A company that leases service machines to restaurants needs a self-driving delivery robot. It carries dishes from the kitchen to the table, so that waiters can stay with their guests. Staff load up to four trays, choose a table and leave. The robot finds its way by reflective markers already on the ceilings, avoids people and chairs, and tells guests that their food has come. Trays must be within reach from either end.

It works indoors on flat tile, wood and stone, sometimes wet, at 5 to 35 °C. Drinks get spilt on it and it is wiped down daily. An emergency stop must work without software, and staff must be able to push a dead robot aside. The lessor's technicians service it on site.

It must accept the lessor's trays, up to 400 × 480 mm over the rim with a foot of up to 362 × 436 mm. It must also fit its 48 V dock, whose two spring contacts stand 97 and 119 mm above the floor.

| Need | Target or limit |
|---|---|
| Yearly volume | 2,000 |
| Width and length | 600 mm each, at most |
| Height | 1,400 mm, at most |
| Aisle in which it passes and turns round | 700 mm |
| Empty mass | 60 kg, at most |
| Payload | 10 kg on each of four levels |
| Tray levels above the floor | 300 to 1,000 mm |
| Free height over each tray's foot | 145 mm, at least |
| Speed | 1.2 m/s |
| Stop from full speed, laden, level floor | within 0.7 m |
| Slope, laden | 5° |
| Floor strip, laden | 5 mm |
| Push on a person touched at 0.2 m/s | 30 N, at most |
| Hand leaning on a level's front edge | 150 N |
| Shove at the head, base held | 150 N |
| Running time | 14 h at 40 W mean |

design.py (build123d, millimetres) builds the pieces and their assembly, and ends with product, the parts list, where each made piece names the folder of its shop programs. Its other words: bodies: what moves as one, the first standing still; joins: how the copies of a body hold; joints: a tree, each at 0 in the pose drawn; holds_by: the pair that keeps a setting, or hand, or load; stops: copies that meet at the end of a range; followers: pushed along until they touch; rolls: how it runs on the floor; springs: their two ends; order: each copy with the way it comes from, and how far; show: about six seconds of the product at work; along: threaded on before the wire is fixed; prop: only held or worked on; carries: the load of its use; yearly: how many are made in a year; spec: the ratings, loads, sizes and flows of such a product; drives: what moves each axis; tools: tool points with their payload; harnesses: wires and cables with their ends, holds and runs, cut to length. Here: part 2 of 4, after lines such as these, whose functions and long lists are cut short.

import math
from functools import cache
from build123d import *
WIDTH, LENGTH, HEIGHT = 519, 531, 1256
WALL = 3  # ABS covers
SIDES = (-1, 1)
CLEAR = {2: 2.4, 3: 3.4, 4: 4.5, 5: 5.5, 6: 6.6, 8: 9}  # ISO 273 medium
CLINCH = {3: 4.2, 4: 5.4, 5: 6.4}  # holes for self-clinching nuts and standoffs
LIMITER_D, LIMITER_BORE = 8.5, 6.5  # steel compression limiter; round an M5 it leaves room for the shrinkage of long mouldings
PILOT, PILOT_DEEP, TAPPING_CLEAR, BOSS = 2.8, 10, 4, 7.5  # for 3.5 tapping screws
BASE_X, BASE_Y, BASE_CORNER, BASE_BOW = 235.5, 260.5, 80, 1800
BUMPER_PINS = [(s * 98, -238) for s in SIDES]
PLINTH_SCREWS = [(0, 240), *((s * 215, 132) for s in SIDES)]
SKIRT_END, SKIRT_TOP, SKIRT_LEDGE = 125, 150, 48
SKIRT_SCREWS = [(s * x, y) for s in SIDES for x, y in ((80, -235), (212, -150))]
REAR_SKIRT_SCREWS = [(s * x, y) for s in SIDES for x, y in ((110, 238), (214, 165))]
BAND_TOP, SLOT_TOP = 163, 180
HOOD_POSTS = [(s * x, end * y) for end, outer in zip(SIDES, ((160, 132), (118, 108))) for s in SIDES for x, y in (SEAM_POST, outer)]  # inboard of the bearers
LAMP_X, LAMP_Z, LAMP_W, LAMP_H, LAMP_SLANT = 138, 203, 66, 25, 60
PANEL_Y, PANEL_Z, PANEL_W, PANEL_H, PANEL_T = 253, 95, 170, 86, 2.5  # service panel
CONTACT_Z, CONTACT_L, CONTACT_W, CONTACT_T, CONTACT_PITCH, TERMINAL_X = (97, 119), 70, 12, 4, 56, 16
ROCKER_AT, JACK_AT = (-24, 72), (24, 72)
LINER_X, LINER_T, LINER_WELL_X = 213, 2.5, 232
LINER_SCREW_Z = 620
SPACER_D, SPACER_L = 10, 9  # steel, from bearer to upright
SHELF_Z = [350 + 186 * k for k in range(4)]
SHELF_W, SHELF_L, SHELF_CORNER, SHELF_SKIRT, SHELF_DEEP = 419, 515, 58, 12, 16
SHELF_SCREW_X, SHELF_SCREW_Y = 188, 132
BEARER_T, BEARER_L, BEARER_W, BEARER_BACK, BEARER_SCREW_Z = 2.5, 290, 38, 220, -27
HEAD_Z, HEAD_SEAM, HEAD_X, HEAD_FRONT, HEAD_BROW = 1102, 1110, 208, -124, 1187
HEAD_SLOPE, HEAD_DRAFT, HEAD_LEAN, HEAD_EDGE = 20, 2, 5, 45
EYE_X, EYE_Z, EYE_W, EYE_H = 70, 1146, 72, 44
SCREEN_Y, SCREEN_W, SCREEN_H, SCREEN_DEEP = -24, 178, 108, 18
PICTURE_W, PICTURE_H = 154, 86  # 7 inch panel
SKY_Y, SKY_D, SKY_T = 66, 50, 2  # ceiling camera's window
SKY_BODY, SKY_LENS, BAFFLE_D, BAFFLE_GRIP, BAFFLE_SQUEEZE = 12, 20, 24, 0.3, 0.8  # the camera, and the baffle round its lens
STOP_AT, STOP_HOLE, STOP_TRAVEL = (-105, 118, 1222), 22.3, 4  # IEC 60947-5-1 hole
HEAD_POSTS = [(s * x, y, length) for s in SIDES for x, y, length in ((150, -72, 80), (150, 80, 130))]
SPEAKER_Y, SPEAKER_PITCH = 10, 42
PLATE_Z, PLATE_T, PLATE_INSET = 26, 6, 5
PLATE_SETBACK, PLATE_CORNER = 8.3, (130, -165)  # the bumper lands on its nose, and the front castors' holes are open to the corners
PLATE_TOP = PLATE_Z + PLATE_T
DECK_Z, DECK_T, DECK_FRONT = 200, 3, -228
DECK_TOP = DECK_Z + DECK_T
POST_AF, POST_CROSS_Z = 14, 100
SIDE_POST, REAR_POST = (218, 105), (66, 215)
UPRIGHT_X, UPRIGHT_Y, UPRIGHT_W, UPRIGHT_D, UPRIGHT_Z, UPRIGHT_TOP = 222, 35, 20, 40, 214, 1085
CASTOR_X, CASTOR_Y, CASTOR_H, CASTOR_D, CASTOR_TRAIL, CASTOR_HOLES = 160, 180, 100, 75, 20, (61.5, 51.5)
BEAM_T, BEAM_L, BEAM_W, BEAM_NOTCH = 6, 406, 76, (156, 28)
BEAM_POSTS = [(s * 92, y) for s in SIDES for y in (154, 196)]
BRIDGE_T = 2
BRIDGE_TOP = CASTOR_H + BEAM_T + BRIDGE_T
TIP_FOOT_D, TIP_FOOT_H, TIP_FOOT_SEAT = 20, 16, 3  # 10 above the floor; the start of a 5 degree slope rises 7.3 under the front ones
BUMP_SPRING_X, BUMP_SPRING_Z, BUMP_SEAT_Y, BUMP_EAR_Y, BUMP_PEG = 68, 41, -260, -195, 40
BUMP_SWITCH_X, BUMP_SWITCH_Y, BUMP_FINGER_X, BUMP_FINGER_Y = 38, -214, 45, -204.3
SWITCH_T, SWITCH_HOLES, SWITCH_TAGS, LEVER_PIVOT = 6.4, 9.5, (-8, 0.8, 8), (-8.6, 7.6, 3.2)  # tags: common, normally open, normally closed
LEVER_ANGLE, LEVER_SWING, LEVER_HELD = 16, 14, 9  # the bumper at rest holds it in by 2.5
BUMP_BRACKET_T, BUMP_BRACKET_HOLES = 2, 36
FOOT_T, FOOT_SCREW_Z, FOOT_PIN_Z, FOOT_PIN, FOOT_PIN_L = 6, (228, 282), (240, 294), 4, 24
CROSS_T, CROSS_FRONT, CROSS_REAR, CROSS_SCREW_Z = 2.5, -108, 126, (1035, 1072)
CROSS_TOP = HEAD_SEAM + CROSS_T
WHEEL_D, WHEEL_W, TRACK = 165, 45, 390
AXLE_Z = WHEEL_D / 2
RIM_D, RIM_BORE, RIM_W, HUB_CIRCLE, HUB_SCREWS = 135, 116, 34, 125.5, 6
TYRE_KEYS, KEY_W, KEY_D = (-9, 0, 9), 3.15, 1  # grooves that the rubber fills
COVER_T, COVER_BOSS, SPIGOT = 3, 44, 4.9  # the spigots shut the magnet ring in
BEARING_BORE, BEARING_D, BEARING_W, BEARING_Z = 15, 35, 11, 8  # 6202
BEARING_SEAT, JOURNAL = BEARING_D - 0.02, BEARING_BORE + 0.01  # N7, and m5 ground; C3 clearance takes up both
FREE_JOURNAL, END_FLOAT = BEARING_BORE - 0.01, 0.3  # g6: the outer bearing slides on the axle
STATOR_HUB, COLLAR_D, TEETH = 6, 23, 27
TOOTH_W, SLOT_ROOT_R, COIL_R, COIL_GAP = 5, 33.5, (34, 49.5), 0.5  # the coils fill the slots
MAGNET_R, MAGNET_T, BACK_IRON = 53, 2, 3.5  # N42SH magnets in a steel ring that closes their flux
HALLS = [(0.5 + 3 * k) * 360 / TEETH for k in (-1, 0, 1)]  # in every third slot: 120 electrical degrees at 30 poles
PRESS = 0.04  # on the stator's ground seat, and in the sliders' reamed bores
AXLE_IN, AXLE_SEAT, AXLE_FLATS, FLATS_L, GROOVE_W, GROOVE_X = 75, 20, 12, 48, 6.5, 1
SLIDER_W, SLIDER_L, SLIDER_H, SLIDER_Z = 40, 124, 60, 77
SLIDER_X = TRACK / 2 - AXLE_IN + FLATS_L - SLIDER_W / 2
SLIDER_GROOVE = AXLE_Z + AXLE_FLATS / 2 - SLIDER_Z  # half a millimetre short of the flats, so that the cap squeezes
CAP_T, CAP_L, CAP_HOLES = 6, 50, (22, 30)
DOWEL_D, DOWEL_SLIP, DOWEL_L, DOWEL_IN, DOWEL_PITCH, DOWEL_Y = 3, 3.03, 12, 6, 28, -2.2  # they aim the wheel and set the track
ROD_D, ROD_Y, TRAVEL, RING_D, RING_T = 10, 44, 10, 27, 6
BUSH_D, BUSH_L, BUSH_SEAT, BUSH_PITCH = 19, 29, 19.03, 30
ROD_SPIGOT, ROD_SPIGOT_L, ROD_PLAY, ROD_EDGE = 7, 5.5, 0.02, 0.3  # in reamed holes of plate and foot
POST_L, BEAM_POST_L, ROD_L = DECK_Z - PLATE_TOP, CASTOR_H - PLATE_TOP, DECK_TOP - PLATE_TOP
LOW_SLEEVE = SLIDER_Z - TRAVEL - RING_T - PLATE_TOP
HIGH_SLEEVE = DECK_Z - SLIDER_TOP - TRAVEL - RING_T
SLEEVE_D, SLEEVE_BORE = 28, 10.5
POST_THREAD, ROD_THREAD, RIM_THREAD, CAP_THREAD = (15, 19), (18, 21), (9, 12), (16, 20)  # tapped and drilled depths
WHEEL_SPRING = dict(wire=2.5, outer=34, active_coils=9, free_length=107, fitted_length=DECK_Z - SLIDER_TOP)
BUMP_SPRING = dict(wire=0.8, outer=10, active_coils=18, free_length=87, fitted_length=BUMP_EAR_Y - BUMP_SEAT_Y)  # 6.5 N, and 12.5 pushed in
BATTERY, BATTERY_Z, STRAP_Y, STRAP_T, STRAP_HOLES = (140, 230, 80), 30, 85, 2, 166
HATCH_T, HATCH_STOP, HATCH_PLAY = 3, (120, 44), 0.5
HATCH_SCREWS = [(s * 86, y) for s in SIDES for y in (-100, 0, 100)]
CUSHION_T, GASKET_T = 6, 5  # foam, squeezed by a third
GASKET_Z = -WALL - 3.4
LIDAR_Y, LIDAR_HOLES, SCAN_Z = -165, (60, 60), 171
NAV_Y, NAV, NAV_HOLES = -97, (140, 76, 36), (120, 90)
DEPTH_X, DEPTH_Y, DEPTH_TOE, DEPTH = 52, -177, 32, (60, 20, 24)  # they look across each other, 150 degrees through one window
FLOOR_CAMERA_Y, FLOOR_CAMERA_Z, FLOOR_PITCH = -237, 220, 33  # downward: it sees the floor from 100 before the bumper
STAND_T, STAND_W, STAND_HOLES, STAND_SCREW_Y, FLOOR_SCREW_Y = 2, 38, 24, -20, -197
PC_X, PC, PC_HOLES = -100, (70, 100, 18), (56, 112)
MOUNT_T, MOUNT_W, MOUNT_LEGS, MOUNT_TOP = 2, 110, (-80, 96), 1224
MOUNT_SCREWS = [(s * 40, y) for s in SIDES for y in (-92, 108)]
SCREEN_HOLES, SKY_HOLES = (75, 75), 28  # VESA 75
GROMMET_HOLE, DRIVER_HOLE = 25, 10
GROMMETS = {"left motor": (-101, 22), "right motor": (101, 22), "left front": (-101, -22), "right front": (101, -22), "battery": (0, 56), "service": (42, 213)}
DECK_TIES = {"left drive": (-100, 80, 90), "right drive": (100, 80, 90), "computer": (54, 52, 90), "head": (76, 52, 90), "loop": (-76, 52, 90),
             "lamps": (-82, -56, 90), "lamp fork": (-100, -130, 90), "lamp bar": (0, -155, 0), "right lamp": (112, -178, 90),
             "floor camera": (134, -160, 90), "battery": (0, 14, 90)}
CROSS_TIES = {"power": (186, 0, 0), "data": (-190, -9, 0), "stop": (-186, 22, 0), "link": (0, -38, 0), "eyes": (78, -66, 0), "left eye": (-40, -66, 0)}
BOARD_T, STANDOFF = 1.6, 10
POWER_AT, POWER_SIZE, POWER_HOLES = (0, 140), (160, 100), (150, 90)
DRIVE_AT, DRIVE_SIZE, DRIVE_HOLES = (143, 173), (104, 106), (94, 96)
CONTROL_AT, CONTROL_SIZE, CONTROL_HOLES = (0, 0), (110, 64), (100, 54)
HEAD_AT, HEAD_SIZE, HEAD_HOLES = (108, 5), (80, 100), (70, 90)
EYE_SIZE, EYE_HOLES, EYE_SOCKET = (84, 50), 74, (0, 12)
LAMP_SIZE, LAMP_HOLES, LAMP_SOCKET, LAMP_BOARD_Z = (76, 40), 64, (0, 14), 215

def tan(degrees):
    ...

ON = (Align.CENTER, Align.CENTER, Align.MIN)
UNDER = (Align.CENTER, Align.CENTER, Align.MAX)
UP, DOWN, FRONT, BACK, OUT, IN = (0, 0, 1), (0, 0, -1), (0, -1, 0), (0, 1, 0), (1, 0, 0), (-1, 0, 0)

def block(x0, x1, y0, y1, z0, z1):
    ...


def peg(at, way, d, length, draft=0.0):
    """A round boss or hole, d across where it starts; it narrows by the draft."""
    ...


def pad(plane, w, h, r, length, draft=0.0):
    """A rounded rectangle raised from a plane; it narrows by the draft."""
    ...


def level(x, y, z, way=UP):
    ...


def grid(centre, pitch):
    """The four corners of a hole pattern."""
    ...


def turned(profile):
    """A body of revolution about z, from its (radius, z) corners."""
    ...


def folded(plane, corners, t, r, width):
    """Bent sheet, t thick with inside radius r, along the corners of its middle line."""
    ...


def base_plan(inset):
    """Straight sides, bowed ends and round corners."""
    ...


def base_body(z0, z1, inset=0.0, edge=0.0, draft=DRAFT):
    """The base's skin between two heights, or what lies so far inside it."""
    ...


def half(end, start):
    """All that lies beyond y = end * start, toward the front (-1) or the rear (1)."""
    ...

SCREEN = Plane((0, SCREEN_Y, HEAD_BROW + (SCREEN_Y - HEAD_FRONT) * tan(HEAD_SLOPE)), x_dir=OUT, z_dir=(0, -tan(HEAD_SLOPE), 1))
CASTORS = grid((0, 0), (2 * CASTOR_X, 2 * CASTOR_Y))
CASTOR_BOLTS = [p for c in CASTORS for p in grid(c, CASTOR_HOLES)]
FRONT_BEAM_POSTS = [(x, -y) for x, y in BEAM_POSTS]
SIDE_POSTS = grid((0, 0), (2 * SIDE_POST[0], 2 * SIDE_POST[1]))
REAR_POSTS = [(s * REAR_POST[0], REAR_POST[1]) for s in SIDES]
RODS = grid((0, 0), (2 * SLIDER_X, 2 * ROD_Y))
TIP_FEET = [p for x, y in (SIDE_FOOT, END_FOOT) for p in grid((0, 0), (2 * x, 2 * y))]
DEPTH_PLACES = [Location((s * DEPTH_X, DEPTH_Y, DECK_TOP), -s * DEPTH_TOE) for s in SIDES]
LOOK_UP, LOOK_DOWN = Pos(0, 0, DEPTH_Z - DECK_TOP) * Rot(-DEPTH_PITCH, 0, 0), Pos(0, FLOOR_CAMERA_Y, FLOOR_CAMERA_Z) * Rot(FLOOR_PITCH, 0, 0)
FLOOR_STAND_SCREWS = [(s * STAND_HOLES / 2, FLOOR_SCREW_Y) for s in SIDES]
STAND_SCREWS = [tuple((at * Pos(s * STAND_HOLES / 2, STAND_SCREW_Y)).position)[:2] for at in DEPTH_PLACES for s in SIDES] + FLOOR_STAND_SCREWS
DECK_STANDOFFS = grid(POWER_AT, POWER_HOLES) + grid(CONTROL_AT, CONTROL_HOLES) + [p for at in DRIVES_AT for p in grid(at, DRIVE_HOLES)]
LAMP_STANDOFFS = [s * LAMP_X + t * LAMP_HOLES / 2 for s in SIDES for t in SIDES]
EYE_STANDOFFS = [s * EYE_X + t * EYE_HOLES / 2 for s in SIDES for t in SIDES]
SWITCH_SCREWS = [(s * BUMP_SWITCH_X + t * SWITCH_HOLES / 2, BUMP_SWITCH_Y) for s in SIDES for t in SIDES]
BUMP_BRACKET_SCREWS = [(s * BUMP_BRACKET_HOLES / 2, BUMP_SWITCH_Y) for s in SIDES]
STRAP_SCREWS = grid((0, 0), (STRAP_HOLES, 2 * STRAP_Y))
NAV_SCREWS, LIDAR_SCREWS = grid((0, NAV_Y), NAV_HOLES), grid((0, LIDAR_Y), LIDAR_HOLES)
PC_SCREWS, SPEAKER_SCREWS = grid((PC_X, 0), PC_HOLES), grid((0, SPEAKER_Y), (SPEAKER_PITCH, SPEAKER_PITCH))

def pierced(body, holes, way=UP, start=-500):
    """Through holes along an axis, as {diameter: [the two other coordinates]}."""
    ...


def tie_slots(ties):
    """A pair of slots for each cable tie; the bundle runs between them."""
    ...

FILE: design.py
def make_bottom_plate():
    """Battery, castors, axle caps and wheels come out downward through its openings."""
    with BuildPart() as plate:
        with BuildSketch(Plane.XY.offset(PLATE_Z)):
            add(base_plan(PLATE_INSET))
            add(Pos(0, PLATE_SETBACK) * base_plan(PLATE_INSET), mode=Mode.INTERSECT)
            with Locations(*[(s * BASE_X, PLATE_CORNER[1]) for s in SIDES]):
                Rectangle(2 * (BASE_X - PLATE_CORNER[0]), BASE_Y, align=(Align.CENTER, Align.MAX), mode=Mode.SUBTRACT)
            RectangleRounded(BATTERY[0] + 4, BATTERY[1] + 2 * (HATCH_T + 2 * HATCH_PLAY), 4, mode=Mode.SUBTRACT)
            with Locations(*CASTORS):
                Circle(CASTOR_TRAIL + CASTOR_D / 2 + 3.5, mode=Mode.SUBTRACT)
            with GridLocations(TRACK, 0, 2, 1):
                RectangleRounded(WHEEL_W + 9, WHEEL_D + 6, 10, mode=Mode.SUBTRACT)
            with GridLocations(2 * SLIDER_X, 0, 2, 1):
                RectangleRounded(SLIDER_W + 32, CAP_L + 6, 6, mode=Mode.SUBTRACT)
        extrude(amount=PLATE_T)
    return pierced(plate.part, {CLEAR[6]: SIDE_POSTS + REAR_POSTS + FRONT_BEAM_POSTS + BEAM_POSTS, ROD_SPIGOT: RODS, CLEAR[3]: SWITCH_SCREWS,
                                5: BUMPER_PINS + PLINTH_SCREWS + HATCH_SCREWS + TIP_FEET, 4: STRAP_SCREWS + BUMP_BRACKET_SCREWS})


def hat(span, high, foot, t, width):
    """A top-hat bracket standing on z = 0, span wide and so high inside."""
    x = span / 2 + t / 2
    side = [(x + t / 2 + foot, t / 2), (x, t / 2), (x, high + t / 2)]
    with BuildPart() as bracket:
        add(folded(Plane.XZ, [(-u, v) for u, v in side] + side[::-1], t, t, width))
        tips = bracket.edges().filter_by(Axis.Z).group_by(Axis.X)
        fillet(tips[0] + tips[-1], 7)
    return bracket.part


def make_castor_bracket():
    """A beam on four posts; two castors screw into it from below."""
    with BuildPart() as beam:
        with BuildSketch():
            with Locations((0, CASTOR_Y)):
                RectangleRounded(BEAM_L, BEAM_W, 10)
            with Locations((0, CASTOR_Y + BEAM_W / 2)):
                RectangleRounded(BEAM_NOTCH[0], 2 * BEAM_NOTCH[1], 10, mode=Mode.SUBTRACT)
        extrude(amount=BEAM_T)
    return pierced(beam.part, {8: [p for p in CASTOR_BOLTS if p[1] > 0], CLEAR[6]: BEAM_POSTS})


def make_battery_hatch():
    """Carries the battery up against its straps; the upturned ends stop it in a collision."""
    y, z, (wide, high) = (BATTERY[1] + HATCH_T) / 2 + HATCH_PLAY, -HATCH_T / 2, HATCH_STOP
    with BuildPart() as hatch:
        add(pad(Plane.XY.offset(-HATCH_T), *(2 * v + 18 for v in HATCH_SCREWS[-1]), 8, HATCH_T))
        add(folded(Plane.YZ, [(-y, high), (-y, z), (y, z), (y, high)], HATCH_T, HATCH_T, wide))
        fillet(hatch.edges().filter_by(Axis.Y).group_by(Axis.Z)[-1], 8)
    return pierced(hatch.part, {CLEAR[5]: HATCH_SCREWS, CLEAR[6]: STRAP_SCREWS})  # the larger holes clear the tips of the straps' screws


def make_battery_strap():
    """Presses the battery 2 into its foam pad."""
    return pierced(hat(BATTERY[0] + 1, BATTERY_Z + BATTERY[2] - PLATE_TOP, 19, STRAP_T, 25), {CLEAR[4]: [(s * STRAP_HOLES / 2, 0) for s in SIDES]})


def make_battery_pad():
    return pad(Plane.XY, BATTERY[0] - 4, BATTERY[1] - 6, 6, CUSHION_T)


def make_lidar_bridge():
    """Lies on the front castor bracket; carries the lidar and the front skirt."""
    with BuildPart() as bridge:
        with BuildSketch(Plane.XY.offset(BRIDGE_TOP - BRIDGE_T)) as plan:
            add(base_plan(12))
            with Locations((0, -SKIRT_END)):
                Rectangle(WIDTH, LENGTH, align=(Align.CENTER, Align.MIN), mode=Mode.SUBTRACT)
            fillet(plan.vertices().group_by(Axis.Y)[-1], 8)
        extrude(amount=BRIDGE_T)
    return pierced(bridge.part, {CLEAR[6]: FRONT_BEAM_POSTS, DRIVER_HOLE: [p for p in CASTOR_BOLTS if p[1] < 0], CLINCH[4]: SKIRT_SCREWS, CLINCH[3]: LIDAR_SCREWS})


def stepped(at, way, d, length, core, deep):
    """A blind hole, tapped or reamed to d over a length; below that, the drill and its point."""
    return Plane(at, z_dir=way).location * turned([(0, 0), (d / 2, 0), (d / 2, length), (core / 2, length), (core / 2, deep), (0, deep + 0.3 * core)])


def tapped(at, way, d, thread, deep):
    return stepped(at, way, d, thread, d - {4: 0.7, 5: 0.8, 6: 1}[d], deep)


def hexagon_post(length):
    with BuildPart() as post:
        with BuildSketch():
            RegularPolygon(POST_AF / 2, 6, major_radius=False)
        extrude(amount=length)
        add(tapped((0, 0, 0), UP, 6, *POST_THREAD), mode=Mode.SUBTRACT)
        add(tapped((0, 0, length), DOWN, 6, *POST_THREAD), mode=Mode.SUBTRACT)
    return post.part


def make_deck_post():
    return pierced(hexagon_post(POST_L), {4: [(0, POST_CROSS_Z - PLATE_TOP)]}, BACK)


def make_castor_post():
    return hexagon_post(BEAM_POST_L)


def make_switch_bracket():
    """Carries both bumper switches; its slots set where they trip, and its ears back the springs."""
    z, y = PLATE_TOP + BUMP_BRACKET_T / 2, BUMP_EAR_Y + BUMP_BRACKET_T / 2
    with BuildPart() as bracket:
        add(pad(level(0, BUMP_SWITCH_Y + 2, PLATE_TOP), 2 * BUMP_SPRING_X + 28, 22, 3, BUMP_BRACKET_T))
        for s in SIDES:
            add(folded(Plane.YZ.offset(s * BUMP_SPRING_X), [(y - 10, z), (y, z), (y, BUMP_SPRING_Z + 8)], BUMP_BRACKET_T, 2, 20))
        fillet(bracket.edges().filter_by(Axis.Y).group_by(Axis.Z)[-1], 3)
        with BuildSketch(Plane.XY.offset(PLATE_TOP)):
            with Locations(*BUMP_BRACKET_SCREWS):
                SlotCenterToCenter(1.4, CLEAR[4], rotation=90)
        extrude(amount=BUMP_BRACKET_T, mode=Mode.SUBTRACT)
    ears = pierced(bracket.part, {CLINCH[4]: [(s * BUMP_SPRING_X, BUMP_SPRING_Z) for s in SIDES]}, BACK)
    return pierced(ears, {2: SWITCH_SCREWS})


def make_deck():
    """Its front edge is turned up, each side of the floor camera, to stiffen it and to carry the lamp boards."""
    z, y = DECK_Z + DECK_T / 2, DECK_FRONT + DECK_T / 2
    inner, outer = DEPTH[0] / 2 + 10, LAMP_X + LAMP_HOLES / 2 + 10
    with BuildPart() as deck:
        with BuildSketch(Plane.XY.offset(DECK_Z)):
            add(base_plan(7.5))
            with Locations((0, DECK_FRONT + 10)):
                Rectangle(WIDTH, 100, align=(Align.CENTER, Align.MAX), mode=Mode.SUBTRACT)
            add(tie_slots(DECK_TIES), mode=Mode.SUBTRACT)
        extrude(amount=DECK_T)
        for s in SIDES:
            add(folded(Plane.YZ.offset(s * (outer + inner) / 2), [(y, LAMP_BOARD_Z + 8), (y, z), (DECK_FRONT + 10, z)], DECK_T, 4, outer - inner))
        fillet(deck.edges().filter_by(Axis.Y).group_by(Axis.Z)[-1], 5)
    flanged = pierced(deck.part, {CLINCH[3]: [(x, LAMP_BOARD_Z) for x in LAMP_STANDOFFS]}, BACK)
    return pierced(flanged, {CLEAR[6]: SIDE_POSTS + REAR_POSTS, ROD_D + 0.4: RODS, GROMMET_HOLE: GROMMETS.values(), TAPPING_CLEAR: REAR_SKIRT_SCREWS,
                             DRIVER_HOLE: [p for p in SKIRT_SCREWS if p[1] > DECK_FRONT],
                             CLINCH[3]: DECK_STANDOFFS, CLINCH[4]: HOOD_POSTS + NAV_SCREWS + STAND_SCREWS})


def make_upright_foot():
    """Stands on two posts and two guide rods, and takes one rail's uprights; the cables pass its notch."""
    z, x, top = DECK_TOP + FOOT_T / 2, UPRIGHT_X - FOOT_T / 2, FOOT_PIN_Z[1] + 8
    leg = 2 * UPRIGHT_Y + UPRIGHT_D + 10
    with BuildPart() as foot:
        with BuildSketch(Plane.XY.offset(DECK_TOP)):
            with Locations((SLIDER_X - 14, 0)):
                RectangleRounded(SIDE_POST[0] - SLIDER_X + 24, 2 * SIDE_POST[1] + 22, 8, align=(Align.MIN, Align.CENTER))
            with Locations((x - 12, 0)):
                RectangleRounded(40, leg + 12, 2.5, align=(Align.MIN, Align.CENTER), mode=Mode.SUBTRACT)
        extrude(amount=FOOT_T)
        add(folded(Plane.XZ, [(x - 12, z), (x, z), (x, top)], FOOT_T, FOOT_T, leg))
        add(pad(Plane((x - 5, 0, top), BACK, OUT), 28, 142, 13, 10), mode=Mode.SUBTRACT)
        fillet(foot.edges().filter_by(Axis.X).group_by(Axis.Z)[-1], 6)
    upright = pierced(foot.part, {d: [(s * UPRIGHT_Y, h) for s in SIDES for h in heights] for d, heights in ((6, FOOT_SCREW_Z), (FOOT_PIN, FOOT_PIN_Z))}, OUT)
    return pierced(upright, {CLEAR[6]: SIDE_POSTS[2:], ROD_SPIGOT: RODS[2:]})


UPRIGHT_CELLS = [(-12, 12), (0, 8), (12, 12)]  # middle and width of each hollow; the screws pass between the two webs
UPRIGHT_HOLES = {CLEAR[6]: FOOT_SCREW_Z, FOOT_PIN: FOOT_PIN_Z, CLEAR[5]: (*(z + BEARER_SCREW_Z for z in SHELF_Z), *CROSS_SCREW_Z)}


def upright_section():
    with BuildSketch() as section:
        RectangleRounded(UPRIGHT_W, UPRIGHT_D, 1.5)
        for y, width in UPRIGHT_CELLS:
            with Locations((0, y)):
                RectangleRounded(UPRIGHT_W - 5, width, 1, mode=Mode.SUBTRACT)
    return section.sketch


def make_upright():
    with BuildPart() as upright:
        extrude(Plane.XY.offset(UPRIGHT_Z) * upright_section(), amount=UPRIGHT_TOP - UPRIGHT_Z)
        add(peg((0, 0, LINER_SCREW_Z), IN, PILOT, UPRIGHT_W), mode=Mode.SUBTRACT)
    return pierced(upright.part, {d: [(0, z) for z in heights] for d, heights in UPRIGHT_HOLES.items()}, OUT)


def make_bearer():
    """Its back is clamped to the uprights through two steel spacers; z = 0 is the face of the shelf's pad."""
    x, z, middle = LINER_X - BEARER_T / 2, -SHELF_DEEP - BEARER_T / 2, LINER_X - (BEARER_W + 3 * BEARER_T) / 2
    with BuildPart() as bearer:
        add(pad(level(middle, 0, -SHELF_DEEP, DOWN), BEARER_W - 3 * BEARER_T, BEARER_L, 6, BEARER_T))
        add(folded(Plane.XZ, [(middle, z), (x, z), (x, BEARER_SCREW_Z - 8)], BEARER_T, BEARER_T, BEARER_BACK))
        fillet(bearer.edges().filter_by(Axis.X).group_by(Axis.Z)[0], 6)
    back = pierced(bearer.part, {CLINCH[5]: [(s * UPRIGHT_Y, BEARER_SCREW_Z) for s in SIDES]}, OUT)
    return pierced(back, {CLINCH[5]: [(SHELF_SCREW_X, s * SHELF_SCREW_Y) for s in SIDES]})


def make_crossmember():
    """Ties the rails together and is the head's chassis; its front flange carries the eye boards."""
    t = CROSS_T
    z, x, low = HEAD_SEAM + t / 2, UPRIGHT_X - t / 2, CROSS_SCREW_Z[0] - 13
    front, rear = CROSS_FRONT + t / 2, CROSS_REAR - t / 2
    with BuildPart() as member:
        add(pad(level(0, (front + rear) / 2, HEAD_SEAM), 2 * HEAD_X - 20, rear - front - 16, 40, t))
        add(folded(Plane.XZ, [(-x, low), (-x, z), (x, z), (x, low)], t, 3, 2 * UPRIGHT_Y + UPRIGHT_D - 2))
        add(folded(Plane.YZ, [(front, EYE_Z + 26), (front, z), (rear, z), (rear, z + 20)], t, 3, 250))
        fillet(member.edges().filter_by(Axis.X).group_by(Axis.Z)[0] + member.edges().filter_by(Axis.Y).filter_by_position(Axis.Z, z + 15, HEIGHT), 6)
        extrude(Plane.XY.offset(HEAD_SEAM) * tie_slots(CROSS_TIES), amount=t, mode=Mode.SUBTRACT)
        for s in SIDES:
            add(pad(level(s * EYE_X, CROSS_FRONT, EYE_Z + EYE_SOCKET[1], BACK), 22, 14, 4, t), mode=Mode.SUBTRACT)
    legs = pierced(member.part, {CLINCH[5]: [(s * UPRIGHT_Y, h) for s in SIDES for h in CROSS_SCREW_Z]}, OUT)
    flange = pierced(legs, {CLINCH[3]: [(u, EYE_Z) for u in EYE_STANDOFFS]}, BACK)
    return pierced(flange, {46: [(0, SPEAKER_Y)], CLEAR[4]: [p[:2] for p in HEAD_POSTS], CLINCH[4]: MOUNT_SCREWS,
                            CLINCH[3]: grid(HEAD_AT, HEAD_HOLES) + PC_SCREWS + SPEAKER_SCREWS})


def make_screen_mount():
    """A bridge over the speaker: the screen lies on its slope, the ceiling camera on its level top."""
    t, (front, rear) = MOUNT_T, MOUNT_LEGS
    middle = SCREEN.offset(-SCREEN_DEEP - t / 2).origin
    foot, top = CROSS_TOP + t / 2, MOUNT_TOP - t / 2
    slope = [(front, middle.Z + (front - middle.Y) * tan(HEAD_SLOPE)), (middle.Y + (top - middle.Z) / tan(HEAD_SLOPE), top)]
    with BuildPart() as mount:
        add(folded(Plane.YZ, [(front - 19, foot), (front, foot), *slope, (rear, top), (rear, foot), (rear + 19, foot)], t, t, MOUNT_W))
        tips = mount.edges().filter_by(Axis.Z).group_by(Axis.Y)
        fillet(tips[0] + tips[-1], 5)
        with BuildSketch(SCREEN.offset(-SCREEN_DEEP)):
            with GridLocations(*SCREEN_HOLES, 2, 2):
                Circle(CLEAR[4] / 2)
        extrude(amount=-t, mode=Mode.SUBTRACT)
    return pierced(mount.part, {CLEAR[4]: MOUNT_SCREWS, CLEAR[3]: [(s * SKY_HOLES / 2, SKY_Y) for s in SIDES]})


def make_screen_gasket():
    with BuildPart() as gasket:
        with BuildSketch():
            RectangleRounded(SCREEN_W + 11, SCREEN_H + 11, 8)
            RectangleRounded(SCREEN_W + 1, SCREEN_H + 1, 6.5, mode=Mode.SUBTRACT)
        extrude(amount=GASKET_T)
    return gasket.part


def camera_strip(camera, *foot):
    """A strip from behind a camera, which is placed so, down along the corners (y, z) of its foot."""
    back = Plane(camera * Plane((0, DEPTH[1] / 2 + STAND_T / 2, 0), OUT, FRONT).location)
    top = back.from_local_coords((0, 9, 0))
    with BuildPart() as stand:
        add(folded(Plane.YZ, [(top.Y, top.Z), *foot], STAND_T, STAND_T, STAND_W))
        for tip in (top, Vector(0, *foot[-1])):
            fillet([stand.edges().sort_by(lambda e: (e.center() - tip - Vector(s * STAND_W / 2, 0)).length)[0] for s in SIDES], 4)
        with BuildSketch(back):
            with GridLocations(STAND_HOLES, 0, 2, 1):
                Circle(CLEAR[3] / 2)
        extrude(amount=STAND_T, both=True, mode=Mode.SUBTRACT)
    return stand.part


def make_camera_stand():
    knee = (LOOK_UP * Pos(0, (DEPTH[1] + STAND_T) / 2, -18)).position
    stand = camera_strip(LOOK_UP, (knee.Y, knee.Z), (knee.Y, STAND_T / 2), (STAND_SCREW_Y - 8, STAND_T / 2))
    return pierced(stand, {CLEAR[4]: [(s * STAND_HOLES / 2, STAND_SCREW_Y) for s in SIDES]})


def make_floor_camera_stand():
    back, z = (LOOK_DOWN * Pos(0, (DEPTH[1] + STAND_T) / 2, 0)).position, DECK_TOP + STAND_T / 2
    stand = camera_strip(LOOK_DOWN, (back.Y + (back.Z - z) * tan(FLOOR_PITCH), z), (FLOOR_SCREW_Y + 8, z))
    return pierced(stand, {CLEAR[4]: FLOOR_STAND_SCREWS})


def make_dock_contact():
    with BuildPart() as contact:
        with BuildSketch():
            SlotOverall(CONTACT_L, CONTACT_W)
            with Locations((-CONTACT_PITCH / 2, 0), (TERMINAL_X, 0), (CONTACT_PITCH / 2, 0)):
                Circle(3 / 2, mode=Mode.SUBTRACT)
        extrude(amount=CONTACT_T)
    return contact.part


# ---------------------------------------------------------------- hub wheel, z along the axle and outward

HUB_HOLES = [(HUB_CIRCLE / 2 * math.cos(k * math.tau / HUB_SCREWS), HUB_CIRCLE / 2 * math.sin(k * math.tau / HUB_SCREWS)) for k in range(HUB_SCREWS)]
AXLE_OUT = BEARING_Z + BEARING_W
AXLE_SHANK = BEARING_BORE - 0.1  # the inner bearing slides over it
LEAD_IN = 0.5
AXLE_DOWELS = [SLIDER_X - TRACK / 2 + s * DOWEL_PITCH / 2 for s in SIDES]


def make_axle():
    """The stator is pressed up to the collar; the groove keys it and takes its lead out under the inner bearing."""
    r, seat, shank, c = JOURNAL / 2, (AXLE_SEAT + PRESS) / 2, AXLE_SHANK / 2, LEAD_IN
    free, collar, shoulder = FREE_JOURNAL / 2, COLLAR_D / 2, BEARING_Z - END_FLOAT
    with BuildPart() as axle:
        add(turned([(0, -AXLE_IN), (shank - c, -AXLE_IN), (shank, c - AXLE_IN), (shank, -AXLE_OUT - 1), (r, -AXLE_OUT), (r, -BEARING_Z), (seat - c, -BEARING_Z),
                    (seat, c - BEARING_Z), (seat, STATOR_HUB), (collar, STATOR_HUB), (collar, shoulder - c), (collar - c, shoulder), (free, shoulder),
                    (free, AXLE_OUT - c), (free - c, AXLE_OUT), (0, AXLE_OUT)]))
        for s in SIDES:
            add(block(-r, r, s * AXLE_FLATS / 2, s * r, -AXLE_IN, FLATS_L - AXLE_IN), mode=Mode.SUBTRACT)
            add(peg((-r, s * (AXLE_FLATS / 2 + 4), FLATS_L - AXLE_IN), OUT, 8, 2 * r), mode=Mode.SUBTRACT)
        with BuildSketch(Plane.YZ.offset(GROOVE_X)):
            SlotCenterPoint((0, -AXLE_IN), (0, 0), GROOVE_W)
        extrude(amount=seat, mode=Mode.SUBTRACT)
    return pierced(axle.part, {DOWEL_SLIP: [(DOWEL_Y, z) for z in AXLE_DOWELS]}, BACK)


def make_rim():
    r, bore, z, c = RIM_D / 2, RIM_BORE / 2, RIM_W / 2, LEAD_IN
    with BuildPart() as rim:
        add(turned([(bore + c, -z), (r - c, -z), (r, c - z), (r, z - c), (r - c, z), (bore + c, z), (bore, z - c), (bore, c - z)]))
        add([tapped((x, y, s * z), (0, 0, -s), 4, *RIM_THREAD) for s in SIDES for x, y in HUB_HOLES], mode=Mode.SUBTRACT)
        add([ring(RIM_D + 1, RIM_D - 2 * KEY_D, h - KEY_W / 2, h + KEY_W / 2) for h in TYRE_KEYS], mode=Mode.SUBTRACT)
    return rim.part


def hub_cover_profile(stock=0.0, draft=0.0):
    """Flange, spigot, dished web and the seat of a 6202 bearing; the casting has stock and draft where it is turned."""
    face, spigot, bore, boss = RIM_W / 2, RIM_BORE / 2 - 0.03 + stock, BEARING_SEAT / 2 - stock, COVER_BOSS / 2 + stock
    outside, edge, c = face + COVER_T, RIM_D / 2 - 0.3, LEAD_IN
    return [(14, AXLE_OUT - stock), (bore - BEARING_W * draft, AXLE_OUT - stock), (bore, BEARING_Z + c - stock), (bore + c, BEARING_Z - stock),
            (boss - c, BEARING_Z - stock), (boss, BEARING_Z + c - stock), (boss + 4 * draft, BEARING_Z + 4 - stock), (23, BEARING_Z + 4 - stock), (23.3, face),
            (25, face + 2), (53, face + 1), (54.6, face), (54.8, face - SPIGOT - stock), (spigot - c, face - SPIGOT - stock), (spigot, face - SPIGOT + c - stock),
            (spigot + SPIGOT * draft, face - stock), (edge, face - stock), (edge - 0.2, outside), (58, outside), (56, outside + 1), (24, outside + 2), (14.2, outside + 2)]


def make_hub_cover():
    return pierced(turned(hub_cover_profile()), {CLEAR[4]: HUB_HOLES})


def make_tyre():
    """Solid rubber, vulcanised onto the grooved rim, with a crowned tread and staggered shoulder grooves."""
    r, z, seat, bead = WHEEL_D / 2, WHEEL_W / 2, RIM_D / 2, RIM_W / 2 - LEAD_IN
    with BuildPart() as tyre:
        with BuildSketch(Plane.XZ) as section:
            with BuildLine():
                Polyline((r - 3, z), (seat + 6, z), (seat, bead), (seat, -bead), (seat + 6, -z), (r - 3, -z))
                ThreePointArc((r - 3, -z), (r, 0), (r - 3, z))
            make_face()
            fillet(section.vertices().group_by(Axis.X)[-1], 5)
        revolve(axis=Axis.Z)
        add([ring(RIM_D + 1, RIM_D - 2 * KEY_D, h - KEY_W / 2, h + KEY_W / 2) for h in TYRE_KEYS])
        add([Rot(0, 0, 15 * k + 3.75 * s) * block(r - 4, r + 1, -1.5, 1.5, s * 6, s * (z + 1)) for s in SIDES for k in range(24)], mode=Mode.SUBTRACT)
    return tyre.part


def ring(outer, inner, z0, z1):
    return turned([(inner / 2, z0), (outer / 2, z0), (outer / 2, z1), (inner / 2, z1)])


def make_stator():
    """Laminated teeth on a spider; the lead leaves by the key."""
    with BuildPart() as stator:
        with BuildSketch():
            Circle(52.4)
            Circle(50.4, mode=Mode.SUBTRACT)
            with PolarLocations(51.4, TEETH, 180 / TEETH):
                Rectangle(4, 2, mode=Mode.SUBTRACT)
            with PolarLocations(42, TEETH):
                Rectangle(18, TOOTH_W)
            Circle(SLOT_ROOT_R)
            Circle(30, mode=Mode.SUBTRACT)
        extrude(amount=11, both=True)
        add([ring(60, 28, -3, 3), ring(28, AXLE_SEAT, -STATOR_HUB, STATOR_HUB), block(GROOVE_X + 0.1, 11, -3.2, 3.2, -STATOR_HUB, 0)])
        add([Rot(0, 0, angle) * block(50, 53, -2.1, 2.1, -11, -8) for angle in HALLS], mode=Mode.SUBTRACT)
    return stator.part


def make_winding():
    """A coil of 54 turns on each tooth, widening with its slots; the three phases are joined in star."""
    with BuildPart() as coil:
        for r in COIL_R:
            with BuildSketch(Plane.YZ.offset(r)):
                RectangleRounded(2 * r * math.tan(math.pi / TEETH) - COIL_GAP, 30, 3.5)
        loft()
        add(block(SLOT_ROOT_R, 51, -TOOTH_W / 2, TOOTH_W / 2, -11, 11), mode=Mode.SUBTRACT)
    with BuildPart() as winding:
        add([ring(76, 72.5, 13, 15.5), *[Rot(0, 0, 360 / TEETH * k) * coil.part for k in range(TEETH)]])
    return winding.part


def make_sensor_board():
    """The encoder's reader, and the joint of the motor's lead."""
    with BuildPart() as board:
        add(ring(58, 29, -4.6, -3))
        with Locations((0, 24.5, -4.6)):
            Box(6, 5, 2.6, align=UNDER)
    return board.part


def make_hall_sensors():
    """Three chips between the tooth tips, at the air gap, on a board that lies on the coils."""
    with BuildPart() as board:
        with BuildSketch(Plane.XY.offset(-16)):
            SlotArc(Edge.make_circle(48, start_angle=HALLS[0] - 4, end_angle=HALLS[-1] + 4), 8)
        extrude(amount=1, dir=UP)
        for angle in HALLS:
            add([Rot(0, 0, angle) * block(50.7, 52.2, -2, 2, -11, -8), Rot(0, 0, angle) * block(50.9, 51.3, -1.5, 1.5, -15, -11)])
    return board.part


def make_magnet_ring():
    with BuildPart() as rotor:
        with BuildSketch():
            Circle(RIM_BORE / 2 - 0.04)
            Circle(RIM_BORE / 2 - BACK_IRON, mode=Mode.SUBTRACT)
            with PolarLocations(MAGNET_R + MAGNET_T / 2, 30):
                Rectangle(MAGNET_T, 10)
        extrude(amount=12, both=True)
    return rotor.part


def make_encoder_ring():
    return ring(54, COVER_BOSS + 0.06, -BEARING_Z - 4, -BEARING_Z)


def make_bearing_inner():
    return ring(21.4, BEARING_BORE, 0, BEARING_W)


def make_bearing_outer():
    with BuildPart() as race:
        add(ring(BEARING_D, 21.6, 0, BEARING_W))
        add([ring(29.5, 21, z, z + 0.3) for z in (0, BEARING_W - 0.3)], mode=Mode.SUBTRACT)
    return race.part


def make_slider():
    """Takes the axle's flats in its groove and runs on the two guide rods."""
    with BuildPart() as slider:
        Box(SLIDER_W, SLIDER_L, SLIDER_H, align=ON)
        Box(SLIDER_W, BEARING_BORE, SLIDER_GROOVE, align=ON, mode=Mode.SUBTRACT)
        with GridLocations(0, 2 * ROD_Y, 1, 2):
            Cylinder(BUSH_SEAT / 2, SLIDER_H, align=ON, mode=Mode.SUBTRACT)
            Cone(BUSH_SEAT / 2 + ROD_EDGE, BUSH_SEAT / 2, ROD_EDGE, align=ON, mode=Mode.SUBTRACT)
        add([tapped((x, y, 0), UP, 6, *CAP_THREAD) for x, y in grid((0, 0), CAP_HOLES)], mode=Mode.SUBTRACT)
        add([stepped((s * DOWEL_PITCH / 2, DOWEL_Y, SLIDER_GROOVE), UP, DOWEL_D, DOWEL_IN, DOWEL_D - 0.2, DOWEL_IN + 1) for s in SIDES], mode=Mode.SUBTRACT)
    return slider.part


def make_axle_cap():
    return pierced(pad(Plane.XY, SLIDER_W, CAP_L, 5, CAP_T), {CLEAR[6]: grid((0, 0), CAP_HOLES)})


def make_guide_rod():
    with BuildPart() as rod:
        Cylinder(ROD_D / 2, ROD_L, align=ON)
        chamfer(rod.edges().filter_by(GeomType.CIRCLE), ROD_EDGE)
        add(peg((0, 0, -ROD_SPIGOT_L), UP, ROD_SPIGOT - ROD_PLAY, ROD_L + 2 * ROD_SPIGOT_L))
        rims = rod.edges().filter_by(GeomType.CIRCLE).sort_by(Axis.Z)
        chamfer([rims[0], rims[-1]], ROD_EDGE)
        add([tapped((0, 0, -ROD_SPIGOT_L), UP, 5, *ROD_THREAD), tapped((0, 0, ROD_L + ROD_SPIGOT_L), DOWN, 5, *ROD_THREAD)], mode=Mode.SUBTRACT)
    return rod.part


def make_ball_bush():
    """LM10UU; its wipers lie a little inside the sleeve."""
    with BuildPart() as bush:
        Cylinder(BUSH_D / 2, BUSH_L, align=ON)
        chamfer(bush.edges().filter_by(GeomType.CIRCLE), 0.02 * BUSH_D)
        for z, s in ((0, 1), (BUSH_L, -1)):
            add(peg((0, 0, z), (0, 0, s), 15.4, 0.03 * BUSH_D), mode=Mode.SUBTRACT)
            add(ring(BUSH_D + 1, BUSH_D - 1, z + s * 3.5, z + s * 4.8), mode=Mode.SUBTRACT)
        Cylinder(ROD_D / 2 + ROD_PLAY, BUSH_L, align=ON, mode=Mode.SUBTRACT)
    return bush.part


def make_low_sleeve():
    return ring(SLEEVE_D, SLEEVE_BORE, 0, LOW_SLEEVE)


def make_high_sleeve():
    return ring(SLEEVE_D, SLEEVE_BORE, 0, HIGH_SLEEVE)


def make_stop_ring():
    return ring(RING_D, ROD_D - 0.3, 0, RING_T)


def make_wheel_spring():  # the coil's envelope
    return ring(WHEEL_SPRING["outer"], WHEEL_SPRING["outer"] - 2 * WHEEL_SPRING["wire"], 0, WHEEL_SPRING["fitted_length"])

def make_bumper_spring():  # the coil's envelope
    return ring(BUMP_SPRING["outer"], BUMP_SPRING["outer"] - 2 * BUMP_SPRING["wire"], 0, BUMP_SPRING["fitted_length"])


# ---------------------------------------------------------------- bought units

CASTOR_AXLE = Plane((0, CASTOR_TRAIL, CASTOR_D / 2 - CASTOR_H), z_dir=OUT)
MOUTHS = {"USB-A": (12.5, 5.1, 0.5, 12), "USB-C": (8.4, 2.6, 1.2, 6.5), "RJ45": (11.9, 6.8, 0, 13), "barrel": (6, 6, 2.9, 9.5),
          "JST GH 3": (5.2, 3.4, 0, 3), "JST GH 4": (6.4, 3.4, 0, 3), "JST XH 6": (16, 4.4, 0, 5), "XT60": (14, 6.8, 1, 7)}  # width, height, corner, depth

# Each unit's sockets: kind, middle of the mouth, the way out, the way of the pins
PORTS = {
    "Navigation computer": {
        **{f"camera {k}": ("USB-A", (s * NAV[0] / 2, -16, 23), (s, 0, 0), BACK) for k, s in enumerate(SIDES, 1)},
        "camera 3": ("USB-A", (NAV[0] / 2, -16, 11), OUT, BACK),
        "network": ("RJ45", (-NAV[0] / 2, 20, 20), IN, BACK), "lidar": ("JST GH 4", (NAV[0] / 2, 20, 20), OUT, BACK),
        "supply": ("barrel", (61, NAV[1] / 2, 20), BACK, OUT), "link": ("JST GH 3", (-5, NAV[1] / 2, 25), BACK, OUT)},
    "Interface computer": {
        "network": ("RJ45", (-PC[0] / 2, -9, PC[2] / 2), IN, BACK), "link": ("JST XH 6", (PC[0] / 2, -34, PC[2] / 2), OUT, BACK),
        "screen": ("USB-C", (-28, -40, PC[2]), UP, BACK), "camera": ("USB-A", (-22, 40, PC[2]), UP, OUT)},
    "Battery": {"lead": ("XT60", (40, -20, BATTERY[2]), UP, OUT)},
    "Lidar": {"lead": ("JST GH 4", (38, 0, 30), OUT, BACK)},
    "Depth camera": {"lead": ("USB-C", (DEPTH[0] / 2 - 5, DEPTH[1] / 2, 0), BACK, UP)},
    "Touchscreen": {"lead": ("USB-C", (-83, 0, -13), IN, BACK)},
    "Ceiling camera": {"lead": ("USB-C", (-20, 9, 6), IN, BACK)},
}


def with_sockets(body, unit):
    return body.cut(*[pad(Plane(at, row, -Vector(out)), *MOUTHS[kind]) for kind, at, out, row in PORTS[unit].values()])


def make_castor_plate():
    with BuildPart() as plate:
        add(pad(Plane.XY.offset(-2.5), 77, 67, 6, 2.5))
        add(turned([(0, -2.5), (0, -16.6), (5, -16.6), (7.4, -14.2), (5, -14.2), (5, -6.5), (23, -6.5), (18, -2.5)]))  # ball race and king pin
    return pierced(plate.part, {8.2: grid((0, 0), CASTOR_HOLES)})


def make_castor_fork():
    with BuildPart() as fork:
        add(folded(Plane.XZ, [(-17.25, -90), (-17.25, -12.75), (17.25, -12.75), (17.25, -90)], 2.5, 4, 120))
        with BuildSketch(Plane.YZ) as side:
            Polygon((-25, -11.5), (-25, -20), (CASTOR_TRAIL - 8, -73), (CASTOR_TRAIL + 12, -73), (25, -11.5), align=None)
            fillet(side.vertices().group_by(Axis.Y)[0], 8)
        extrude(amount=25, both=True, mode=Mode.INTERSECT)
        add(turned([(0, -11.5), (25, -11.5), (23, -7), (0, -7)]))
        Cylinder(5.1, 40, mode=Mode.SUBTRACT)
        add(peg(CASTOR_AXLE.offset(-24).origin, OUT, 8, 48))
        for start in (-23.5, 18.5):
            with BuildSketch(CASTOR_AXLE.offset(start)):
                RegularPolygon(6.5, 6, major_radius=False)
            extrude(amount=5)
    return fork.part


def make_castor_wheel():
    side = [(4.1, 15.8), (9, 15.8), (9, 5), (25, 5), (25, 11.8), (28.5, 11.8), (28.5, 12.5), (CASTOR_D / 2, 12.5)]
    with BuildPart() as wheel:
        add(CASTOR_AXLE.location * turned([(r, -z) for r, z in side] + side[::-1]))
        fillet(wheel.edges().filter_by(GeomType.CIRCLE).group_by(SortBy.RADIUS)[-1], 4)
    return wheel.part


def make_battery():
    with BuildPart() as pack:
        Box(*BATTERY, align=ON)
        fillet(pack.edges(), 4)
    return with_sockets(pack.part, "Battery")


def make_lidar():
    scan = SCAN_Z - BRIDGE_TOP
    with BuildPart() as lidar:
        add(pad(Plane.XY, 72, 72, 6, 4))
        add(turned([(0, 4), (34, 4), (34, scan - 14), (31, scan - 11), (29, scan - 11), (29, scan - 9), (31, scan - 9), (30, scan + 6), (27, scan + 9), (0, scan + 9)]))
        add(block(25, 38, -11, 11, 24, 36))  # socket
        add([peg((s * 11, -26, scan), FRONT, 9, 10) for s in SIDES], mode=Mode.SUBTRACT)
    return pierced(with_sockets(lidar.part, "Lidar"), {CLEAR[3]: grid((0, 0), LIDAR_HOLES)})


def make_depth_camera():
    with BuildPart() as camera:
        add(pad(level(0, DEPTH[1] / 2, 0, FRONT), DEPTH[0], DEPTH[2], 6, DEPTH[1]))
        add([peg((x, -DEPTH[1] / 2, 0), BACK, d, 1.5) for x, d in ((-20, 10), (0, 6), (20, 10))], mode=Mode.SUBTRACT)
        add([peg((s * STAND_HOLES / 2, DEPTH[1] / 2, 0), FRONT, 3, 6) for s in SIDES], mode=Mode.SUBTRACT)
    return with_sockets(camera.part, "Depth camera")


def finned_case(size, holes, hole, fins):
    """A fanless computer on its mounting flange."""
    with BuildPart() as case:
        add([pad(Plane.XY, size[0], holes[1] + 11, 4, 2), pad(Plane.XY, size[0], size[1], 4, size[2])])
        with Locations((0, 0, size[2])), GridLocations(6, 0, fins, 1):
            Box(3.5, 56, 5, align=UNDER, mode=Mode.SUBTRACT)
    return pierced(case.part, {hole: grid((0, 0), holes)})


def make_navigation_computer():
    return with_sockets(finned_case(NAV, NAV_HOLES, CLEAR[4], 21), "Navigation computer")


def make_interface_computer():
    return with_sockets(finned_case(PC, PC_HOLES, CLEAR[3], 7), "Interface computer")


def make_antenna():
    return turned([(0, 0), (4.5, 0), (4.5, 12), (3.5, 48), (2, 50), (0, 50)])


def make_screen():
    with BuildPart() as screen:
        add(pad(Plane.XY.offset(-SCREEN_DEEP), 166, 100, 3, SCREEN_DEEP + GASKET_Z))
        add(pad(Plane.XY.offset(GASKET_Z - 1.6), SCREEN_W + 11, SCREEN_H + 11, 8, 1.6))  # the gasket's seat
        add(pad(Plane.XY.offset(GASKET_Z), SCREEN_W, SCREEN_H, 6, -GASKET_Z))
        Box(PICTURE_W, PICTURE_H, 2, align=UNDER, mode=Mode.SUBTRACT)
        add([peg((x, y, -SCREEN_DEEP), UP, 4, 8) for x, y in grid((0, 0), SCREEN_HOLES)], mode=Mode.SUBTRACT)
    return with_sockets(screen.part, "Touchscreen")


def make_screen_panel():
    return pad(Plane.XY.offset(-2), PICTURE_W, PICTURE_H, 0, 2)


def make_ceiling_camera():
    with BuildPart() as camera:
        add(pad(Plane.XY, 40, 40, 4, SKY_BODY))
        add(turned([(0, SKY_BODY), (8, SKY_BODY), (8, 20), (SKY_LENS / 2, 21), (SKY_LENS / 2, 24), (5, 26), (0, 26.5)]))
        with Locations((0, 0, SKY_BODY)), PolarLocations(15, 8):  # infrared lamps
            Cylinder(2.5, 5, align=ON)
        add([peg((s * SKY_HOLES / 2, 0, 0), UP, 3, 6) for s in SIDES], mode=Mode.SUBTRACT)
    return with_sockets(camera.part, "Ceiling camera")


def make_speaker():
    """It sounds downward."""
    with BuildPart() as speaker:
        add(pad(Plane.XY, 52, 52, 5, 2))
        add(turned([(0, 2), (24, 2), (17, 18), (20, 18), (20, 32), (0, 32)]))
        Cone(22, 8, 11, align=ON, mode=Mode.SUBTRACT)
        add(block(18, 27, -8, 8, 9, 11))  # solder tags
    return pierced(speaker.part, {CLEAR[3]: grid((0, 0), (SPEAKER_PITCH, SPEAKER_PITCH))})


def make_led_strip():
    with BuildPart() as strip:
        add(base_body(SKIRT_TOP + 1, SKIRT_TOP + 9, SKIRT_LEDGE - 5))
        add(base_body(SKIRT_TOP, BAND_TOP, SKIRT_LEDGE - 2.5), mode=Mode.SUBTRACT)
        add(half(-1, SKIRT_END), mode=Mode.INTERSECT)
    return strip.part


def make_stop_body():
    return turned([(0, -16), (11, -16), (11, 0), (15, 0), (15, 5), (13, 7), (9.15, 7), (9.15, 1), (0, 1)])


def make_stop_head():
    with BuildPart() as head:
        add(turned([(0, 1 + STOP_TRAVEL), (9, 1 + STOP_TRAVEL), (9, 14), (20, 14), (20, 28), (0, 28)]))
        fillet(head.edges().group_by(Axis.Z)[-1], 8)
    return head.part


def make_stop_nut():
    with BuildPart() as nut:
        add(ring(29, 22, -WALL - 6, -WALL))
        with PolarLocations(14.5, 12):
            Cylinder(1.2, 30, mode=Mode.SUBTRACT)
    return nut.part


STOP_TABS, STOP_DEEP = grid((0, 0), (12, 16)), 42


def make_stop_contacts():
    with BuildPart() as contacts:
        add(pad(Plane.XY.offset(6 - STOP_DEEP), 26, 28, 2, STOP_DEEP - 22))
        add([block(x - 1.4, x + 1.4, y - 0.25, y + 0.25, -STOP_DEEP, 6 - STOP_DEEP) for x, y in STOP_TABS])
    return contacts.part


def make_rocker_body():
    with BuildPart() as body:
        add(turned([(0, -14), (9.5, -14), (9.5, -8), (10.5, -PANEL_T - 0.1), (10, -PANEL_T - 0.1), (10, 0), (11.5, 0), (11, 2), (8.7, 2), (8.7, -5), (0, -5)]))
        add([block(-2.4, 2.4, s * 3.5 - 0.4, s * 3.5 + 0.4, -22, -14) for s in SIDES])
    return body.part


def make_rocker():
    with BuildPart() as rocker:
        Sphere(8.5)
        with Locations(Location((0, 0, 1), (10, 0, 0))):
            Box(20, 20, 6, mode=Mode.INTERSECT)
    return rocker.part


def make_charge_socket():
    """For a 5.5 x 2.1 barrel plug."""
    return turned([(0, -13), (3.25, -13), (3.25, -8), (4, -8), (4, 0), (5, 0), (5, 2), (2.85, 2), (2.85, -7), (1, -7), (1, 1), (0, 1)])


def make_switch_case():
    with BuildPart() as case:
        add(block(-9.9, 9.9, -2.9, 7.3, 0, SWITCH_T))
        add([block(x - 0.25, x + 0.25, -9.3, -2.9, 1.6, 4.8) for x in SWITCH_TAGS])
        add(peg((*LEVER_PIVOT[:2], 1.3), UP, 1.3, 3.8), mode=Mode.SUBTRACT)
    return pierced(case.part, {2.35: [(s * SWITCH_HOLES / 2, 0) for s in SIDES]})


def make_switch_lever():
    with BuildPart() as lever:
        with Locations(Location(LEVER_PIVOT, LEVER_ANGLE - LEVER_HELD)):
            Cylinder(0.6, 3.6)
            Box(16, 0.3, 3.6, align=(Align.MIN, Align.CENTER, Align.CENTER))
    return lever.part


def make_rubber_foot():
    """Catches the robot when it is pushed over; a steel washer is moulded in under the screw's head."""
    r, well, bore = TIP_FOOT_D / 2, 5.5, CLEAR[5] / 2
    return turned([(bore, 0), (r, 0), (r, TIP_FOOT_H), (well, TIP_FOOT_H), (well, TIP_FOOT_SEAT), (bore, TIP_FOOT_SEAT)])


def make_grommet():
    r = GROMMET_HOLE / 2
    return turned([(10.5, -2), (14, -2), (14.5, 0), (r, 0), (r, DECK_T), (14.5, DECK_T), (14, DECK_T + 2), (10.5, DECK_T + 2), (9.5, DECK_T), (9.5, 0)])


# ---------------------------------------------------------------- standard fasteners


def screw(d, length, head, key, point=0.12):
    """head: its (radius, z) corners from the bearing face up; key: across the socket's flats, or 0 for a cross recess."""
    top = head[-1][1]
    with BuildPart() as body:
        add(turned([(0, -length), (max(d / 2 - point * d, 0.1 * d), -length), (d / 2, point * d - length), (d / 2, head[0][1]), *head, (0, top)]))
        with BuildSketch(Plane.XY.offset(top)):
            if key:
                RegularPolygon(key / 2, 6, major_radius=False)
            else:
                Rectangle(d, 0.22 * d)
                Rectangle(0.22 * d, d)
        extrude(amount=-0.55 * top, mode=Mode.SUBTRACT)
    return body.part


def make_button_screw(d, length):
    """ISO 7380"""
    r, k, key = {4: (3.8, 2.2, 2.5), 5: (4.75, 2.75, 3), 6: (5.25, 3.3, 4), 8: (7, 4.4, 5)}[d]
    return screw(d, length, [(r, 0), (r, 0.15 * k), (0.9 * r, 0.4 * k), (0.48 * r, k)], key)


def make_flange_screw(d, length):
    """ISO 7380-2"""
    flange, c, r, k, key = {3: (3.45, 0.7, 2.6, 1.65, 2), 4: (4.7, 0.8, 3.6, 2.2, 2.5), 5: (5.9, 1, 4.4, 2.75, 3)}[d]
    return screw(d, length, [(flange, 0), (flange, c), (r, c), (0.85 * r, 0.7 * k), (0.5 * r, k)], key)


def make_cap_screw(d, length):
    """ISO 4762"""
    r, key = {6: (5, 5)}[d]
    return screw(d, length, [(r, 0), (r, 0.9 * d), (0.9 * r, d)], key)


def make_pan_screw(d, length):
    """ISO 7045"""
    r, k = {2: (2, 1.6), 3: (2.8, 2.4)}[d]
    return screw(d, length, [(r, 0), (r, 0.45 * k), (0.6 * r, k)], 0)


def make_tapping_screw(length):
    return screw(3.5, length, [(3.3, 0), (3.3, 1.7), (2.25, 2.9)], 0, 0.8)


def make_shoulder_screw():
    """Shoulder 6 x 4, thread M5 x 6."""
    return screw(5, 10, [(3, -4), (3, 0), (6, 0), (6, 4), (5.5, 4.5)], 3)


def hexagon(flats, z0, z1):
    with BuildPart() as bar:
        with BuildSketch(Plane.XY.offset(z0)):
            RegularPolygon(flats / 2, 6, major_radius=False)
        extrude(amount=z1 - z0)
    return bar.part


def make_terminal_screw():
    """M3 x 4 under its captive spring washer."""
    return screw(3, 4, [(3.1, 0), (3.1, 0.8), (2.8, 0.8), (2.8, 1.9), (1.7, 3.2)], 0)


def make_dowel():
    """ISO 2338 m6"""
    with BuildPart() as pin:
        Cylinder(DOWEL_D / 2, DOWEL_L, align=ON)
        chamfer(pin.edges().filter_by(GeomType.CIRCLE), 0.3)
    return pin.part


def make_spring_pin():
    """ISO 8752"""
    return ring(FOOT_PIN, FOOT_PIN - 1.6, 0, FOOT_PIN_L)


def make_spacer():
    return ring(SPACER_D, 5.3, 0, SPACER_L)


def make_limiter():
    return ring(LIMITER_D, LIMITER_BORE, -WALL, 0)


def make_socket_nut():
    """ISO 4035 M8 x 1"""
    return pierced(hexagon(13, 0, 4), {8: [(0, 0)]})


def make_pillar(length, flats=8):
    """Hexagon spacer, an M4 stud below and an M4 thread on top."""
    return hexagon(flats, 0, length) + peg((0, 0, 0), DOWN, 4, 7) - peg((0, 0, length), DOWN, 4, 10)


def make_standoff():
    return ring(4.2, 3, 0, STANDOFF)


def make_clinch_nut(d):
    across, high = {3: (6.3, 1.5), 4: (7.9, 2), 5: (8.7, 2)}[d]
    return turned([(d / 2, -0.9), (CLINCH[d] / 2, -0.9), (CLINCH[d] / 2, 0), (across / 2, 0), (across / 2, high), (d / 2, high)])


def make_insert():
    return ring(5, 4, -8, 0)


# ---------------------------------------------------------------- what it carries


def dish(w, length, high, flare, lip):
    """A drawn aluminium tray or pan, w by length at its foot."""
    grow = 2 * high * tan(flare)
    with BuildPart() as pan:
        add(pad(level(0, 0, high, DOWN), w + grow, length + grow, 25 + grow / 2, high, flare))
        add(pad(level(0, 0, high, DOWN), w + grow + 2 * lip, length + grow + 2 * lip, 25 + grow / 2 + lip, 1.5))
        add(pad(level(0, 0, high, DOWN), w + grow - 3, length + grow - 3, 23.5 + grow / 2, high - 1, flare), mode=Mode.SUBTRACT)
    return pan.part


def make_serving_tray():
    return dish(362, 432, 17, 35, 6)


def make_ice_pan():
    return dish(356, 436, 55, 12, 9)


def make_platter():
    """A domed plate for sliced meat, standing in the pan."""
    with BuildPart() as platter:
        with BuildSketch(Plane.XZ):
            with BuildLine():
                Polyline((158, 62), (158, 0), (162, 0), (162, 58), (186, 64), (186, 68), (168, 65))
                ThreePointArc((168, 65), (87, 107), (0, 122))
                Line((0, 122), (0, 117))
                ThreePointArc((0, 117), (83, 103), (158, 62))
            make_face()
        revolve(axis=Axis.Z)
    return platter.part


def make_bowl():
    with BuildPart() as bowl:
        with BuildSketch(Plane.XZ):
            with BuildLine():
                Polyline((78, 5), (0, 5), (0, 0), (80, 0))
                ThreePointArc((80, 0), (114, 26), (134, 62))
                Polyline((134, 62), (162, 70), (162, 74), (130, 66))
                ThreePointArc((130, 66), (110, 29), (78, 5))
            make_face()
        revolve(axis=Axis.Z)
    return bowl.part


def make_goblet():
    with BuildPart() as goblet:
        with BuildSketch(Plane.XZ):
            with BuildLine():
                Polyline((0, 30), (0, 0), (36, 0), (36, 3), (12, 9), (12, 23))
                Spline((12, 23), (56, 58), (62, 105), (76, 145))
                Line((76, 145), (73, 145))
                Spline((73, 145), (59, 105), (53, 60), (0, 30))
            make_face()
        revolve(axis=Axis.Z)
    return goblet.part


# ---------------------------------------------------------------- bare boards


def bare_board(size, holes):
    return pierced(pad(Plane.XY, *size, 3, BOARD_T), {3.2: holes})


def make_power_board():
    return bare_board(POWER_SIZE, grid((0, 0), POWER_HOLES))


def make_drive_board():
    return bare_board(DRIVE_SIZE, grid((0, 0), DRIVE_HOLES))


def make_control_board():
    return bare_board(CONTROL_SIZE, grid((0, 0), CONTROL_HOLES))


def make_head_board():
    return bare_board(HEAD_SIZE, grid((0, 0), HEAD_HOLES))


def make_eye_board():
    return bare_board(EYE_SIZE, [(s * EYE_HOLES / 2, 0) for s in SIDES])


def make_lamp_board():
    return bare_board(LAMP_SIZE, [(s * LAMP_HOLES / 2, 0) for s in SIDES])


# ---------------------------------------------------------------- places; -1 and "left" are the left as one faces the robot


def facing(at, way):
    return Plane(at, z_dir=way).location


def standing(points, z, way=UP):
    return [level(x, y, z, way).location for x, y in points]


FLIP = Rot(180, 0, 0)
RAILS = [Rot(0, 0, 180), Rot(0, 0, 0)]
BEARERS = [rail * Pos(0, 0, z) for rail in RAILS for z in SHELF_Z]
BEARER_NUTS = [nut for s in SIDES for nut in (facing((LINER_X - BEARER_T, s * UPRIGHT_Y, BEARER_SCREW_Z), IN),
                                              facing((SHELF_SCREW_X, s * SHELF_SCREW_Y, -SHELF_DEEP - BEARER_T), DOWN))]
WHEELS = [Plane((s * TRACK / 2, 0, AXLE_Z), BACK, (s, 0, 0)).location for s in SIDES]
HUB_SIDES = [wheel * turn for wheel in WHEELS for turn in (Rot(0, 0, 0), FLIP)]
BEARINGS = [side * Pos(0, 0, BEARING_Z) for side in HUB_SIDES]
SWITCHES = [Plane((s * BUMP_SWITCH_X, BUMP_SWITCH_Y, PLATE_TOP + BUMP_BRACKET_T + SWITCH_T * (s < 0)), (s, 0, 0), (0, 0, s)).location for s in SIDES]  # levers outward
PLINTH_SEATS = standing(PLINTH_SCREWS, PLATE_TOP + WALL)
SHELF_SEATS = [Pos(x, y, z - SHELF_DEEP + WALL) for z in SHELF_Z for x, y in grid((0, 0), (2 * SHELF_SCREW_X, 2 * SHELF_SCREW_Y))]
ROCKER = level(ROCKER_AT[0], PANEL_Y, ROCKER_AT[1], BACK).location
JACK = level(JACK_AT[0], PANEL_Y, JACK_AT[1], BACK).location
DEPTH_CAMERAS = [*(at * LOOK_UP * Rot(0, roll, 0) for at, roll in zip(DEPTH_PLACES, (180, 0))), LOOK_DOWN]  # sockets outward
